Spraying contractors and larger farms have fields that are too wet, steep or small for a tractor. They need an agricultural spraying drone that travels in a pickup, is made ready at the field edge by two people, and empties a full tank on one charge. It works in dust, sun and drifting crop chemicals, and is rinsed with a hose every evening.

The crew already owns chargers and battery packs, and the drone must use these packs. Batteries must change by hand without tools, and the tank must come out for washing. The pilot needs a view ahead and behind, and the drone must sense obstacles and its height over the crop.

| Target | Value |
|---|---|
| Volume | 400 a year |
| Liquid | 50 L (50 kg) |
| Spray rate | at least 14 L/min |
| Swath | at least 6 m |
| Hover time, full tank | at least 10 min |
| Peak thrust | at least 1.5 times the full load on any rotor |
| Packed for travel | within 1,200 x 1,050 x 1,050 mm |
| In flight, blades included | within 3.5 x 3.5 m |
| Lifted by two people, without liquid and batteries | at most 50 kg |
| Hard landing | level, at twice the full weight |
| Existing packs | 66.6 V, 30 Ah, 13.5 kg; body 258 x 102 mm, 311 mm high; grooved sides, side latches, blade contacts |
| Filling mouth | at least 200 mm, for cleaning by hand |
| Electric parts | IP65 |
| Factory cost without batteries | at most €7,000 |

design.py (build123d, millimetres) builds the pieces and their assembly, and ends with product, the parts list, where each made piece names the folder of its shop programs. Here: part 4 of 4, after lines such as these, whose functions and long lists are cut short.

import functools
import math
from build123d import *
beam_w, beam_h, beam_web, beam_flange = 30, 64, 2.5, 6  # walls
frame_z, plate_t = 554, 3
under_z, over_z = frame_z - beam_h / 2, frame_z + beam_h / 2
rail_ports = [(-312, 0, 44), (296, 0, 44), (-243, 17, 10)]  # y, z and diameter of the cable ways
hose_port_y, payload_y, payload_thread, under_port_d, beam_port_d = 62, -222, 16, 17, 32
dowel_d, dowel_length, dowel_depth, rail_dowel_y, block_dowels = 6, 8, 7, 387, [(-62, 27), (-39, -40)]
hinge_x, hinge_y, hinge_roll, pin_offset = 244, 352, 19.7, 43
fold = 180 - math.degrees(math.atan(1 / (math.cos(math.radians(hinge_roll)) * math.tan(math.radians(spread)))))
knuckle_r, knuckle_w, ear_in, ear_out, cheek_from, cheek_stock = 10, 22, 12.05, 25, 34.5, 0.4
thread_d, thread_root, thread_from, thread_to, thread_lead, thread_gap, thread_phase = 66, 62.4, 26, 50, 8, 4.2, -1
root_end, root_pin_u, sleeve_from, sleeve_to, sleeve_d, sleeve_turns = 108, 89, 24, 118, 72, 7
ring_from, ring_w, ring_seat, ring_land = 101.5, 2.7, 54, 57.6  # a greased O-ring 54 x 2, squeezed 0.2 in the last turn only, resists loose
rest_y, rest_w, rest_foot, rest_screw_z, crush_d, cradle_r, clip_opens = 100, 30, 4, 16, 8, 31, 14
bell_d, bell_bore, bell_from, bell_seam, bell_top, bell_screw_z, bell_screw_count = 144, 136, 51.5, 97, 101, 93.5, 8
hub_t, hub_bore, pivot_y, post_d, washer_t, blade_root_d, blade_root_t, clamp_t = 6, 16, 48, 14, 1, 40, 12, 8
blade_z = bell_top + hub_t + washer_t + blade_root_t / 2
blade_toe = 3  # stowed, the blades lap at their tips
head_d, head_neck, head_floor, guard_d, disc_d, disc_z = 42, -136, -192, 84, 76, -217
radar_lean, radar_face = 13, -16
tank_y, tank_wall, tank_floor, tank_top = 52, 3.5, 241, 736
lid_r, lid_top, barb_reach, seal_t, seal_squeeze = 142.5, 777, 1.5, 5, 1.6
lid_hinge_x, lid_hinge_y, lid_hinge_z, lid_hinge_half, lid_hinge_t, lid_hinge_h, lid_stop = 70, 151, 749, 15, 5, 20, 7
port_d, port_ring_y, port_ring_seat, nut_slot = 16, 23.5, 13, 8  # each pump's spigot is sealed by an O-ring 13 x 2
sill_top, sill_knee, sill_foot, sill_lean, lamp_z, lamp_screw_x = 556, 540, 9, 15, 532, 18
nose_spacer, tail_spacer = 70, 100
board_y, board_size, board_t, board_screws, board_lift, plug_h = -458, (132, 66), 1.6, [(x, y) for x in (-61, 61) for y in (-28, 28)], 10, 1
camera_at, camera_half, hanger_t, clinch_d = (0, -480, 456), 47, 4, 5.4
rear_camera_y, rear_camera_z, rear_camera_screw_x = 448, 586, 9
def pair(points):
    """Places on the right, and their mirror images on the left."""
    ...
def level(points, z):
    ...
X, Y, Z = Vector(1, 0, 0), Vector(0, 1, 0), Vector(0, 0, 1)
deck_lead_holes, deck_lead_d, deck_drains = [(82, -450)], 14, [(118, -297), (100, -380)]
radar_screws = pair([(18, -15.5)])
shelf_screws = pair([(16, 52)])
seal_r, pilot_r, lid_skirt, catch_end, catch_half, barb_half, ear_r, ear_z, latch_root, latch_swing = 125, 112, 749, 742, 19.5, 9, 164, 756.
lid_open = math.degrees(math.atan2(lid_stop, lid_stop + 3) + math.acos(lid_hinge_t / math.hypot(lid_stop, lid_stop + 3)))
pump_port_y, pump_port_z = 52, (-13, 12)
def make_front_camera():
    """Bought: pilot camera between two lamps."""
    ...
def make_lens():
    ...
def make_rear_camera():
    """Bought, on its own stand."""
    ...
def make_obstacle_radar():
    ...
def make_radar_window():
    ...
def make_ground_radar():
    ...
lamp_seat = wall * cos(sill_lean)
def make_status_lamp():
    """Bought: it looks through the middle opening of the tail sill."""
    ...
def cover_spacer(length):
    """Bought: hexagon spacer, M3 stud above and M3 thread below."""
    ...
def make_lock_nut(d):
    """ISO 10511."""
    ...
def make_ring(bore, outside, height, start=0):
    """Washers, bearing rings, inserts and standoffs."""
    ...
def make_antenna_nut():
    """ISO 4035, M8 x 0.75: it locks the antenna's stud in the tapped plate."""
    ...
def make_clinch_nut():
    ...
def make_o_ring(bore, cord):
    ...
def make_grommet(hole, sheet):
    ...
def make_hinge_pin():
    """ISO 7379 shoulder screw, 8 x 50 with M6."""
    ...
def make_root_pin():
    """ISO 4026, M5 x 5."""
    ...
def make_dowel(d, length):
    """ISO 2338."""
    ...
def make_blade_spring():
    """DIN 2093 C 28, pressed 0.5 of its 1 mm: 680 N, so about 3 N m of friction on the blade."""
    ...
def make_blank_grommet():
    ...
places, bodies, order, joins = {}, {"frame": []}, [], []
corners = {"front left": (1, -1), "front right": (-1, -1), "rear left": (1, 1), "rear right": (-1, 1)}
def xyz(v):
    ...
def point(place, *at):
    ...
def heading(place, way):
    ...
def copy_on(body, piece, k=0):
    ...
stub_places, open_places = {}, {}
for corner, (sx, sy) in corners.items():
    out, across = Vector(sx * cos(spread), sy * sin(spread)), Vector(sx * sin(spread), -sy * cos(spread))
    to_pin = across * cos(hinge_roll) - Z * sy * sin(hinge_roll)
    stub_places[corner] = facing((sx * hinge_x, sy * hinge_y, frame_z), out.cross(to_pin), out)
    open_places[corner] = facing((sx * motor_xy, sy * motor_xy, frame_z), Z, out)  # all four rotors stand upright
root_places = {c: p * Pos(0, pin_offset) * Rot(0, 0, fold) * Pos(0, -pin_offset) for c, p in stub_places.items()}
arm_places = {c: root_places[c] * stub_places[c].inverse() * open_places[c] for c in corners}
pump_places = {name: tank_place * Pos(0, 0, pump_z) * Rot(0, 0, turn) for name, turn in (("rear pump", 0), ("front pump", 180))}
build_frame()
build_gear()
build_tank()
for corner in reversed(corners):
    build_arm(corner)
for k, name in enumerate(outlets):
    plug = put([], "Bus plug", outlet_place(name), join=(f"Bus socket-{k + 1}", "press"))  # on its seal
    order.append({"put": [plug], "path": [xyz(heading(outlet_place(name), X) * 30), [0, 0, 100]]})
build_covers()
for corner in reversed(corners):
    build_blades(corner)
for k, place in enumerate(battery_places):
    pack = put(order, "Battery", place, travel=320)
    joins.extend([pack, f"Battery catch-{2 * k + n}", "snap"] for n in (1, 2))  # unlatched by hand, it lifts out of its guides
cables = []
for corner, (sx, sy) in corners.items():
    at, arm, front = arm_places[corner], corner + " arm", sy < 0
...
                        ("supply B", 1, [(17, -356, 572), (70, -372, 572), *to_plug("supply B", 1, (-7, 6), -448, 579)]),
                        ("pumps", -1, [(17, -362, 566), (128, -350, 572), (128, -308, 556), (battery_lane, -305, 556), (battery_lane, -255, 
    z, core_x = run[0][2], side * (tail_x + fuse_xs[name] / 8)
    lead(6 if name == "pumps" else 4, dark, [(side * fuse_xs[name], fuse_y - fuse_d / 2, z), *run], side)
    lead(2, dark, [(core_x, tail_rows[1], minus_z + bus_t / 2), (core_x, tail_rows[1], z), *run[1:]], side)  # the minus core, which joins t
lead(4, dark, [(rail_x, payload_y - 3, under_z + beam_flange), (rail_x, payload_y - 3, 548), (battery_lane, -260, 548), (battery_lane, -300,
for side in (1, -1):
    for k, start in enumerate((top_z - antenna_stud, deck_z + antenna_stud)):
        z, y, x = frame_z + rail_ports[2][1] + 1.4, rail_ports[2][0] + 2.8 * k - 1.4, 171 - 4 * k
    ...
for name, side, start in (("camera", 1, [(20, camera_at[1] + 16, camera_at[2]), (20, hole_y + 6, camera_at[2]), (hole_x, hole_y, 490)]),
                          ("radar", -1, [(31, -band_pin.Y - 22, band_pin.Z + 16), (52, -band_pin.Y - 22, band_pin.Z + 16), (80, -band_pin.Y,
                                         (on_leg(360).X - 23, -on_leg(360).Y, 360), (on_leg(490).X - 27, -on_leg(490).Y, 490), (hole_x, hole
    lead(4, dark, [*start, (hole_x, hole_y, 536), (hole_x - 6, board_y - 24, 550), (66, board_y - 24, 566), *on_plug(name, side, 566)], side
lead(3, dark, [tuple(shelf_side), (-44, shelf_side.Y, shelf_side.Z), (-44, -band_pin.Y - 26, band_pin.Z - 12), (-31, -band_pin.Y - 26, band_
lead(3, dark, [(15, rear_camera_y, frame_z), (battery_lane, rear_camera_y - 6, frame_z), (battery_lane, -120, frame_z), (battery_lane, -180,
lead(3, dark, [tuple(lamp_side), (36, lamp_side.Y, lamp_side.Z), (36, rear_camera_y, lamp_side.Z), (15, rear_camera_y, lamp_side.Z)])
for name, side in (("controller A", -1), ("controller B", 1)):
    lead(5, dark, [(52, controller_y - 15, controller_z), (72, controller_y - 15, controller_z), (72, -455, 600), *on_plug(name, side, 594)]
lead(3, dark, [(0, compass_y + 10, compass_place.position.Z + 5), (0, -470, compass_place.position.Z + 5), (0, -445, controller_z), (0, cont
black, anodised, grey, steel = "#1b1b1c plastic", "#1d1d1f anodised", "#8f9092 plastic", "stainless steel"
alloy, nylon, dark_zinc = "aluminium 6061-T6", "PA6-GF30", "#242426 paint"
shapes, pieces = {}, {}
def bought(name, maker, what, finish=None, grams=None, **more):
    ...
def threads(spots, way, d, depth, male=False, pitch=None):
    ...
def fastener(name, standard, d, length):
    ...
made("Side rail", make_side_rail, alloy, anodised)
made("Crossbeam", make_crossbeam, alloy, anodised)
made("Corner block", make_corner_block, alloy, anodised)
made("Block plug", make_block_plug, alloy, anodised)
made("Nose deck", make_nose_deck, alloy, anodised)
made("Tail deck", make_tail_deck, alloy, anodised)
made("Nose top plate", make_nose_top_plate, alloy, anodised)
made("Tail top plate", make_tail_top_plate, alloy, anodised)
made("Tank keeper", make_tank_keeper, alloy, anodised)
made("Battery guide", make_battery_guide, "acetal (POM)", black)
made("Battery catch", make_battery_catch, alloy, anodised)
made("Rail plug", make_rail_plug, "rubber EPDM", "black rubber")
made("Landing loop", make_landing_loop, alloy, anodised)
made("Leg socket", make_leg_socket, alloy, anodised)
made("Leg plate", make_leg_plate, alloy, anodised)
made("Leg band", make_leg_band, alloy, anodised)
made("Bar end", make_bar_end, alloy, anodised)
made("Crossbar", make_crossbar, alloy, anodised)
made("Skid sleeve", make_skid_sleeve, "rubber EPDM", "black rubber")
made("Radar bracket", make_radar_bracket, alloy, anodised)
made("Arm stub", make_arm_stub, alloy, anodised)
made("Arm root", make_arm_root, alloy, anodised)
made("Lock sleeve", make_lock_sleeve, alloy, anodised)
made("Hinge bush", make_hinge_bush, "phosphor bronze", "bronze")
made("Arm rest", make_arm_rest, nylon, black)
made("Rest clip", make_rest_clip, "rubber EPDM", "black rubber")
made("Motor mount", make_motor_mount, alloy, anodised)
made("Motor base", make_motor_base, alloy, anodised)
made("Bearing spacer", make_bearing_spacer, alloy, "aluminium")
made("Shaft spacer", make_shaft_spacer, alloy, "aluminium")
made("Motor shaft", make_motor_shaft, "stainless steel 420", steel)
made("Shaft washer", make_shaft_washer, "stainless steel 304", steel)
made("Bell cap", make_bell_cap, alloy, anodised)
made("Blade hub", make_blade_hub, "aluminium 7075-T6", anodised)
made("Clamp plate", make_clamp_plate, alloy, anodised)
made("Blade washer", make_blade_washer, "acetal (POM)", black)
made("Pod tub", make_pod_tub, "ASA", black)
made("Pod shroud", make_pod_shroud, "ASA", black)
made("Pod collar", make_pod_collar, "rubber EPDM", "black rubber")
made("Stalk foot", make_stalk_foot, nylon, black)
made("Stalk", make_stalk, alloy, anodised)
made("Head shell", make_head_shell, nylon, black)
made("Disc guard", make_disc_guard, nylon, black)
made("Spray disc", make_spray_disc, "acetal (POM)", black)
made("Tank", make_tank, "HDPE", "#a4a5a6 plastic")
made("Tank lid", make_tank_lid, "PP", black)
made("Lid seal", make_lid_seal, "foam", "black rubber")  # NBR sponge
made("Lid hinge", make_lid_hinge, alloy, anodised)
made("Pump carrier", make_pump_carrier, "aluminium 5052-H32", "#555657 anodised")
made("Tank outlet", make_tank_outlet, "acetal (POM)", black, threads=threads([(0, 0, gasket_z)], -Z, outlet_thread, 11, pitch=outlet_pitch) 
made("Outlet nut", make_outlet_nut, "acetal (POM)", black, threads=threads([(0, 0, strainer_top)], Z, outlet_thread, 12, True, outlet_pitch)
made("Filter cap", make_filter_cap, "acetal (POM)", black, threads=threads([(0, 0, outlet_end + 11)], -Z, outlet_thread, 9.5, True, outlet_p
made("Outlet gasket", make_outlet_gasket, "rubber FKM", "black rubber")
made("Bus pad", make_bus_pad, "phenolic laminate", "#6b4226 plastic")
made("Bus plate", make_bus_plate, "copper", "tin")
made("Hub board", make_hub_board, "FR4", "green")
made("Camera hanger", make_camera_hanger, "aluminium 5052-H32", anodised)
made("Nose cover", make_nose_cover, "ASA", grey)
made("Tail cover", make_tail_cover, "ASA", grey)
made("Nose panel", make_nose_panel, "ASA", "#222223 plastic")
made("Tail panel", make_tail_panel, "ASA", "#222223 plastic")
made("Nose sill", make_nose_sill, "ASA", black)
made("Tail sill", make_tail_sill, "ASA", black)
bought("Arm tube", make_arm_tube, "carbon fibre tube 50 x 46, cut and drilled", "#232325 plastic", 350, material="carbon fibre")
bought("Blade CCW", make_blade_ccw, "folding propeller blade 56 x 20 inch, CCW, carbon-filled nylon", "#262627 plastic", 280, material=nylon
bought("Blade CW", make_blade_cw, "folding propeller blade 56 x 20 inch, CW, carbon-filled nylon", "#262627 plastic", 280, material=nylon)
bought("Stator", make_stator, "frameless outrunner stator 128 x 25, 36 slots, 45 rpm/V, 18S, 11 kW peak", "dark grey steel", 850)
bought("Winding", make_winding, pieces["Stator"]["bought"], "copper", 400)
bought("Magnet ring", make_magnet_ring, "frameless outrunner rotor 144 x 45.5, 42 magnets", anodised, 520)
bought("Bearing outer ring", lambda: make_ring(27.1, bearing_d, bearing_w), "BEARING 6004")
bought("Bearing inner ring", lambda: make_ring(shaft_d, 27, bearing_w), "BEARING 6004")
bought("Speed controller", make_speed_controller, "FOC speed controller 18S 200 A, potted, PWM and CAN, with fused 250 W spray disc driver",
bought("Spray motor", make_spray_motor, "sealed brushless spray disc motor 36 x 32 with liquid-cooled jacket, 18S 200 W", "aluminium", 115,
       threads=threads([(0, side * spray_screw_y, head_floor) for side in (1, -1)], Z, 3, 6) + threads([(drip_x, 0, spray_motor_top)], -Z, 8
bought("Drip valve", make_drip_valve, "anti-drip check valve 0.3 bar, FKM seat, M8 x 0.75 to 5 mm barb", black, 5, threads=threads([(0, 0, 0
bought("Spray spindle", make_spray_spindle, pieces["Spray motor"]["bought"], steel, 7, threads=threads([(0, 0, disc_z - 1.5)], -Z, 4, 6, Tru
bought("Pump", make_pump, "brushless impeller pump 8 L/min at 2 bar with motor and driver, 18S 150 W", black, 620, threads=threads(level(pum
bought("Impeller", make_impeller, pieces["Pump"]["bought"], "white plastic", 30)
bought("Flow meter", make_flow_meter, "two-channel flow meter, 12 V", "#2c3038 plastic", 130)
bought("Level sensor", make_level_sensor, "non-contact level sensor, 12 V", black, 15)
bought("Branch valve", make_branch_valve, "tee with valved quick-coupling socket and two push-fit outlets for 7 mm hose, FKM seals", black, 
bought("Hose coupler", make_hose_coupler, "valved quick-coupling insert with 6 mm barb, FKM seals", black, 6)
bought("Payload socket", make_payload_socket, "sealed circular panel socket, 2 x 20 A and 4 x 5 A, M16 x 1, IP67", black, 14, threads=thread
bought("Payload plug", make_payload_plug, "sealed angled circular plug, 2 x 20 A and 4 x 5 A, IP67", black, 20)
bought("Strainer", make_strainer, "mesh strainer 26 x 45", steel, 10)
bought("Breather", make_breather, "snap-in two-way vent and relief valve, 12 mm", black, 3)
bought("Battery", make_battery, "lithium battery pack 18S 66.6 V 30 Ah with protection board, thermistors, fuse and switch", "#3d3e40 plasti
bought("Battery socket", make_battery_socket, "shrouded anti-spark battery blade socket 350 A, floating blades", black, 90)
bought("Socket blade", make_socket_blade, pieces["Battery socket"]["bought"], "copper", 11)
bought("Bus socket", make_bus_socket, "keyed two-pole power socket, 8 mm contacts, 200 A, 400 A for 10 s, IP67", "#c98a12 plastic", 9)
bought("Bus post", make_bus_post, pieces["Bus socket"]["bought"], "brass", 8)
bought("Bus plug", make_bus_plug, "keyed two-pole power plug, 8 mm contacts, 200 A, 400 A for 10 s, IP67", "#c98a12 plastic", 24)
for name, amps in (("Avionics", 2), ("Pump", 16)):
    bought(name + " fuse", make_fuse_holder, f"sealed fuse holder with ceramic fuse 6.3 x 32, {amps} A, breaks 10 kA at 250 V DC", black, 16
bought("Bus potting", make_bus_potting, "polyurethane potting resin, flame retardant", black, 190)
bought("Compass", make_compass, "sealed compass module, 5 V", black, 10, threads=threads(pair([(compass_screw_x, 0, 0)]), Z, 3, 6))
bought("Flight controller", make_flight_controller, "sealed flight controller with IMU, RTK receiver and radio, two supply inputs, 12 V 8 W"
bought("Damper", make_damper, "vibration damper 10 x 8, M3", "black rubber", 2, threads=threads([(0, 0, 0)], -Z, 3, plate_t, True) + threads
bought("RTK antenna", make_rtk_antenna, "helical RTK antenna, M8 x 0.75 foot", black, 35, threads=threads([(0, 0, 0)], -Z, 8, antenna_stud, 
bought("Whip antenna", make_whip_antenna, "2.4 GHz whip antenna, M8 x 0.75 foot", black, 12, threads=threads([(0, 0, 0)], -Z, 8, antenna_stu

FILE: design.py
bought("Front camera", make_front_camera, "pilot camera with two lamps, 12 V 6 W", black, 110, threads=threads([(camera_half, 0, 0)], -X, 5, 9))
bought("Lens", make_lens, pieces["Front camera"]["bought"], "#b9bcc0 plastic", 1)
bought("Rear camera", make_rear_camera, "rear pilot camera on stand, 12 V 2 W", "#333436 plastic", 60, threads=threads(pair([(rear_camera_screw_x, rear_camera_y, under_z)]), Z, 3, 8))
bought("Status lamp", make_status_lamp, "sealed LED status lamp, 12 V 0.5 W", "#333436 plastic", 6, threads=threads(pair([(lamp_screw_x, 0, -lamp_seat)]), -Z, 3, 6))
bought("Obstacle radar", make_obstacle_radar, "obstacle radar 24 GHz, 12 V 2 W", black, 110, threads=threads([(x, radar_face, z) for x, z in radar_screws], -Y, 3, 7))
bought("Radar window", make_radar_window, pieces["Obstacle radar"]["bought"], "#5d5e60 plastic", 4)
bought("Ground radar", make_ground_radar, "ground radar 24 GHz, 12 V 2 W", black, 55, threads=threads(level(shelf_screws, 0), -Z, 3, 7))
bought("Hinge pin", make_hinge_pin, "ISO 7379 shoulder screw 8 x 50, M6, class 12.9, black zinc flake", dark_zinc, 27, material="alloy steel 42CrMo4", threads=threads([(0, 0, -2 * ear_out)], -Z, 6, 11, True))
bought("Lock ring", lambda: make_o_ring(ring_seat, 2), "ORING 54x2", material="rubber EPDM")
bought("Pump ring", lambda: make_o_ring(port_ring_seat, 2), "ORING 13x2", material="rubber FKM")
bought("Root pin", make_root_pin, "ISO4026 M5x5")
bought("Frame dowel", lambda: make_dowel(dowel_d, dowel_length), f"ISO2338 {dowel_d}x{dowel_length}", material="stainless steel 304")
bought("Lid pin", lambda: make_dowel(4, 35), "ISO2338 4x35", material="stainless steel 304")
bought("Crush tube", lambda: make_ring(5.3, crush_d, beam_w), "spacer sleeve 8 x 5.3 x 30", "aluminium", 2.3)
for name, hole, sheet in (("Rail", rail_ports[2][2], beam_web), ("Port", rail_ports[0][2], beam_web), ("Beam", beam_port_d, beam_web), ("Lead", under_port_d, beam_flange), ("Deck", deck_lead_d, plate_t)):
    bought(name + " grommet", functools.partial(make_grommet, hole, sheet), f"rubber grommet for a {hole} mm hole", "black rubber", round(hole / 14, 1))
bought("Blank grommet", make_blank_grommet, f"blind rubber grommet for a {beam_port_d} mm hole", "black rubber", 3.5)
bought("Blade spring", make_blade_spring, "stainless disc spring to DIN 2093, series C, 28 x 14.2 x 0.8, free height 1.8", steel, 2.9, material="stainless spring steel 301")
bought("Washer M4", lambda: make_ring(4.3, 9, 0.8), "ISO7089 M4", material="stainless steel 316")
bought("Washer M5", lambda: make_ring(5.3, 10, 1), "ISO7089 M5")
bought("Washer M6", lambda: make_ring(6.4, 12, 1.6), "ISO7089 M6")
bought("Antenna nut", make_antenna_nut, "ISO4035 M8x0.75", dark_zinc)
bought("Clinch nut M4", make_clinch_nut, "CLINCH M4")
bought("Insert M3x6", lambda: make_ring(3, 4, 6, -6), "INSERT M3x6")
bought("Standoff M3x10", lambda: make_ring(3, 4.2, board_lift), "STANDOFF M3x10")
for size in (nose_spacer, tail_spacer):
    bought(f"Spacer M3x{size}", functools.partial(cover_spacer, size), f"hexagon spacer M3 x {size}, male and female", "aluminium", size / 12, threads=threads([(0, 0, 0)], Z, 3, 9) + threads([(0, 0, size)], Z, 3, 5, True))
for size in (4, 5, 6):
    bought(f"Lock nut M{size}", functools.partial(make_lock_nut, size), f"ISO10511 M{size}", dark_zinc)
for name in places:
    if standard := {"Button": "ISO7380", "Cap": "ISO4762", "Countersunk": "ISO10642", "Tapping": "TAPPING"}.get(name.split()[0]):
        fastener(name, standard, *(float(n) if "." in n else int(n) for n in name.split()[-1].lstrip("M").split("x")))


def copies(name):
    shape = shapes[name]()
    return [place * shape for place in places[name]]


# ---------------------------------------------------------------- joints and drives

joints, stops, drives = [], [], []
lock_turns, blade_ends = 360 * sleeve_turns, {1: 186, -1: 218}  # a blade is spread at 93, and can swing on until its neck meets a hub screw


def all_corners(joint, value):
    return {f"{corner} {joint}": value for corner in corners}


def blades_out(corner):
    return {f"{corner} blade {name}": 90 + blade_toe for name in "AB"}


def opened(*names):
    return {f"{corner} {joint}": value for corner in names for joint, value in (("lock", lock_turns), ("fold", round(fold, 2)))}


for k, (corner, (sx, sy)) in enumerate(corners.items()):
    at, arm, rotor = arm_places[corner], corner + " arm", corner + " rotor"
    up, tube = heading(at, Z), copy_on(arm, "Arm tube")
    ahead_of = [corner.replace("rear", "front")] if sy > 0 else []  # the front arm opens first
    joints += [
        {"name": corner + " fold", "type": "hinge", "on": "frame", "moves": arm, "at": xyz(point(stub_places[corner], 0, pin_offset, 0)), "axis": xyz(heading(stub_places[corner], -Z)),
         "range": [0, round(fold, 2)], "after": {**opened(*ahead_of), corner + " lock": lock_turns}, "holds_by": [f"Rest clip-{k + 1}", tube]},
        {"name": corner + " lock", "type": "screw", "on": arm, "moves": corner + " lock", "at": xyz(root_places[corner].position), "axis": xyz(heading(at, X)), "pitch": thread_lead,
         "range": [0, lock_turns], "holds_by": [copy_on(arm, "Lock ring"), copy_on(corner + " lock", "Lock sleeve")],
         "comes_out": True},  # after 3.25 turns the sleeve is off its thread, and slides the rest
        {"name": rotor, "type": "hinge", "on": arm, "moves": rotor, "at": xyz(point(at, 0, 0, bell_top)), "axis": xyz(up * sx * sy),
         "after": {**opened(*ahead_of, corner), **blades_out(corner)}},
        {"name": corner + " disc", "type": "hinge", "on": arm, "moves": corner + " disc", "at": xyz(point(at, 0, 0, disc_z)), "axis": xyz(up)}]
    for n, (blade, side) in enumerate((("blade A", 1), ("blade B", -1))):
        joints.append({"name": f"{corner} {blade}", "type": "hinge", "on": rotor, "moves": f"{corner} {blade}", "at": xyz(point(at, 0, side * pivot_y, blade_z)), "axis": xyz(up * -side),
                       "range": [0, blade_ends[side * sx * sy]], "after": opened(*ahead_of, corner), "holds_by": [copy_on(rotor, "Blade washer", 2 + n), bodies[f"{corner} {blade}"][0]]})
    stops += [{"joint": corner + " fold", "at": round(fold, 2), "between": [tube, f"Arm stub-{k + 1}"]}]
    drives += [{"joint": rotor, "by": [copy_on(arm, "Stator"), copy_on(rotor, "Magnet ring")], "rated": 20, "peak": 38, "speed": 13800},  # 296 N at hover, 550 N at peak
               {"joint": corner + " disc", "by": [copy_on(arm, "Spray motor"), copy_on(corner + " disc", "Spray spindle")], "rated": 0.14, "peak": 0.25, "speed": 72000}]  # 4 L/min brought to the rim's speed asks 0.12 N m
for k, (name, place) in enumerate(pump_places.items()):
    joints.append({"name": name, "type": "hinge", "on": "frame", "moves": name, "at": xyz(point(place, 0, pump_port_y, 0)), "axis": xyz(heading(place, Y))})
    drives.append({"joint": name, "by": [f"Pump-{k + 1}", f"Impeller-{k + 1}"], "rated": 0.12, "peak": 0.25, "speed": 60000})
joints.append({"name": "lid", "type": "hinge", "on": "frame", "moves": "lid", "at": [0, tank_y + lid_hinge_y, lid_hinge_z], "axis": [-1, 0, 0], "range": [0, round(lid_open, 1)], "after": {"lid latch": latch_swing}, "holds_by": ["Tank lid-1", "Tank-1"]})
stops.append({"joint": "lid", "at": round(lid_open, 1), "between": ["Tank lid-1", "Lid hinge-1"]})
limbs = [{"name": "lid latch", "of": "Tank lid-1", "box": [[-catch_half, -ear_r - 1, catch_end], [catch_half, -latch_root, lid_top + 1]], "at": [0, tank_y - latch_root, lid_top - 2], "axis": [-1, 0, 0], "range": [0, latch_swing]}]

show = [{"move": all_corners("lock", lock_turns), "seconds": 0.7},
        {"move": all_corners("fold", round(fold, 2)), "seconds": 1.8},
        {"move": {**all_corners("lock", 0), **{name: angle for corner in corners for name, angle in blades_out(corner).items()}}, "seconds": 1.2},
        {"move": {**all_corners("rotor", 1440), **all_corners("disc", 2880), **dict.fromkeys(pump_places, 2880)}, "seconds": 3, "steady": True}]


if __name__ == "__main__":
    assembly = Compound(children=[
        *copies("Side rail"),  # Side rail
        *copies("Crossbeam"),  # Crossbeam
        *copies("Corner block"),  # Corner block
        *copies("Block plug"),  # Block plug
        *copies("Nose deck"),  # Nose deck
        *copies("Tail deck"),  # Tail deck
        *copies("Nose top plate"),  # Nose top plate
        *copies("Tail top plate"),  # Tail top plate
        *copies("Tank keeper"),  # Tank keeper
        *copies("Battery guide"),  # Battery guide
        *copies("Landing loop"),  # Landing loop
        *copies("Leg socket"),  # Leg socket
        *copies("Leg plate"),  # Leg plate
        *copies("Leg band"),  # Leg band
        *copies("Bar end"),  # Bar end
        *copies("Crossbar"),  # Crossbar
        *copies("Skid sleeve"),  # Skid sleeve
        *copies("Radar bracket"),  # Radar bracket
        *copies("Arm stub"),  # Arm stub
        *copies("Arm root"),  # Arm root
        *copies("Lock sleeve"),  # Lock sleeve
        *copies("Hinge bush"),  # Hinge bush
        *copies("Arm rest"),  # Arm rest
        *copies("Rest clip"),  # Rest clip
        *copies("Motor mount"),  # Motor mount
        *copies("Motor base"),  # Motor base
        *copies("Bearing spacer"),  # Bearing spacer
        *copies("Shaft spacer"),  # Shaft spacer
        *copies("Motor shaft"),  # Motor shaft
        *copies("Shaft washer"),  # Shaft washer
        *copies("Bell cap"),  # Bell cap
        *copies("Blade hub"),  # Blade hub
        *copies("Clamp plate"),  # Clamp plate
        *copies("Blade washer"),  # Blade washer
        *copies("Pod tub"),  # Pod tub
        *copies("Pod shroud"),  # Pod shroud
        *copies("Pod collar"),  # Pod collar
        *copies("Stalk foot"),  # Stalk foot
        *copies("Stalk"),  # Stalk
        *copies("Head shell"),  # Head shell
        *copies("Disc guard"),  # Disc guard
        *copies("Spray disc"),  # Spray disc
        *copies("Tank"),  # Tank
        *copies("Tank lid"),  # Tank lid
        *copies("Lid seal"),  # Lid seal
        *copies("Pump carrier"),  # Pump carrier
        *copies("Tank outlet"),  # Tank outlet
        *copies("Outlet nut"),  # Outlet nut
        *copies("Filter cap"),  # Filter cap
        *copies("Outlet gasket"),  # Outlet gasket
        *copies("Bus pad"),  # Bus pad
        *copies("Bus plate"),  # Bus plate
        *copies("Hub board"),  # Hub board
        *copies("Camera hanger"),  # Camera hanger
        *copies("Nose cover"),  # Nose cover
        *copies("Tail cover"),  # Tail cover
        *copies("Nose panel"),  # Nose panel
        *copies("Tail panel"),  # Tail panel
        *copies("Nose sill"),  # Nose sill
        *copies("Tail sill"),  # Tail sill
        *copies("Arm tube"),  # Arm tube
        *copies("Blade CCW"),  # Blade CCW
        *copies("Blade CW"),  # Blade CW
        *copies("Stator"),  # Stator
        *copies("Winding"),  # Winding
        *copies("Magnet ring"),  # Magnet ring
        *copies("Bearing outer ring"),  # Bearing outer ring
        *copies("Bearing inner ring"),  # Bearing inner ring
        *copies("Speed controller"),  # Speed controller
        *copies("Spray motor"),  # Spray motor
        *copies("Spray spindle"),  # Spray spindle
        *copies("Pump"),  # Pump
        *copies("Impeller"),  # Impeller
        *copies("Flow meter"),  # Flow meter
        *copies("Level sensor"),  # Level sensor
        *copies("Branch valve"),  # Branch valve
        *copies("Strainer"),  # Strainer
        *copies("Breather"),  # Breather
        *copies("Battery"),  # Battery
        *copies("Battery socket"),  # Battery socket
        *copies("Socket blade"),  # Socket blade
        *copies("Bus post"),  # Bus post
        *copies("Flight controller"),  # Flight controller
        *copies("Damper"),  # Damper
        *copies("RTK antenna"),  # RTK antenna
        *copies("Whip antenna"),  # Whip antenna
        *copies("Front camera"),  # Front camera
        *copies("Lens"),  # Lens
        *copies("Rear camera"),  # Rear camera
        *copies("Obstacle radar"),  # Obstacle radar
        *copies("Radar window"),  # Radar window
        *copies("Ground radar"),  # Ground radar
        *copies("Hinge pin"),  # Hinge pin
        *copies("Lock ring"),  # Lock ring
        *copies("Pump ring"),  # Pump ring
        *copies("Root pin"),  # Root pin
        *copies("Crush tube"),  # Crush tube
        *copies("Rail grommet"),  # Rail grommet
        *copies("Port grommet"),  # Port grommet
        *copies("Beam grommet"),  # Beam grommet
        *copies("Lead grommet"),  # Lead grommet
        *copies("Deck grommet"),  # Deck grommet
        *copies("Washer M5"),  # Washer M5
        *copies("Washer M6"),  # Washer M6
        *copies("Antenna nut"),  # Antenna nut
        *copies("Clinch nut M4"),  # Clinch nut M4
        *copies("Insert M3x6"),  # Insert M3x6
        *copies("Standoff M3x10"),  # Standoff M3x10
        *copies("Spacer M3x70"),  # Spacer M3x70
        *copies("Spacer M3x100"),  # Spacer M3x100
        *copies("Lock nut M4"),  # Lock nut M4
        *copies("Lock nut M5"),  # Lock nut M5
        *copies("Lock nut M6"),  # Lock nut M6
        *copies("Button screw M5x10"),  # Button screw M5x10
        *copies("Button screw M4x12"),  # Button screw M4x12
        *copies("Button screw M3x8"),  # Button screw M3x8
        *copies("Button screw M5x14"),  # Button screw M5x14
        *copies("Button screw M3x6"),  # Button screw M3x6
        *copies("Button screw M4x10"),  # Button screw M4x10
        *copies("Button screw M5x45"),  # Button screw M5x45
        *copies("Cap screw M5x45"),  # Cap screw M5x45
        *copies("Cap screw M4x12"),  # Cap screw M4x12
        *copies("Cap screw M5x30"),  # Cap screw M5x30
        *copies("Button screw M5x20"),  # Button screw M5x20
        *copies("Countersunk screw M3x10"),  # Countersunk screw M3x10
        *copies("Cap screw M4x18"),  # Cap screw M4x18
        *copies("Button screw M6x14"),  # Button screw M6x14
        *copies("Cap screw M5x12"),  # Cap screw M5x12
        *copies("Cap screw M6x16"),  # Cap screw M6x16
        *copies("Tapping screw 2.9x9.5"),  # Tapping screw 2.9x9.5
        *copies("Button screw M4x16"),  # Button screw M4x16
        *copies("Button screw M3x12"),  # Button screw M3x12
        *copies("Button screw M5x12"),  # Button screw M5x12
        *copies("Countersunk screw M8x25"),  # Countersunk screw M8x25
        *copies("Battery catch"),  # Battery catch
        *copies("Rail plug"),  # Rail plug
        *copies("Lid hinge"),  # Lid hinge
        *copies("Drip valve"),  # Drip valve
        *copies("Hose coupler"),  # Hose coupler
        *copies("Payload socket"),  # Payload socket
        *copies("Payload plug"),  # Payload plug
        *copies("Bus socket"),  # Bus socket
        *copies("Bus plug"),  # Bus plug
        *copies("Avionics fuse"),  # Avionics fuse
        *copies("Pump fuse"),  # Pump fuse
        *copies("Bus potting"),  # Bus potting
        *copies("Compass"),  # Compass
        *copies("Status lamp"),  # Status lamp
        *copies("Frame dowel"),  # Frame dowel
        *copies("Lid pin"),  # Lid pin
        *copies("Blank grommet"),  # Blank grommet
        *copies("Blade spring"),  # Blade spring
        *copies("Washer M4"),  # Washer M4
        *copies("Button screw M5x25"),  # Button screw M5x25
        *copies("Button screw M5x30"),  # Button screw M5x30
        *copies("Button screw M4x30"),  # Button screw M4x30
        *copies("Tapping screw 2.9x13"),  # Tapping screw 2.9x13
    ])

    product = {
        "name": "Folding four-rotor crop sprayer, 50 L",
        "yearly": 400,
        "pieces": pieces,
        "bodies": bodies,
        "joins": joins,
        "joints": joints,
        "stops": stops,
        "limbs": limbs,
        "drives": drives,
        "cables": cables,
        "order": order,
        "show": show,
        "balances": True,
        "tools": [{"on": "Tank-1", "at": [0, tank_y, frame_z], "payload_kg": 50}],
        "carries": [{"on": ["Tank-1"], "newtons": 490}],  # 50 L of water; the tank holds 52.5 L to its brim
        "spec": {"size": [910, 1088, 909], "grams": 66000, "volts": 66.6,
                 "ip": 65,  # every electric part is sealed by itself: potted bus, coated hub board, sealed plugs and units; the covers shed spray, and the bay drains
                 "loads": [{"in": "Tank-1", "bar": 0.06}],  # vented: only the head of a full tank
                 "flows": [{"of": "water", "bar": 0.06, "in": [0, tank_y, 300], "out": xyz(point(place, -66, pump_port_y, pump_port_z[1])), "bore": 6} for place in pump_places.values()]},
    }
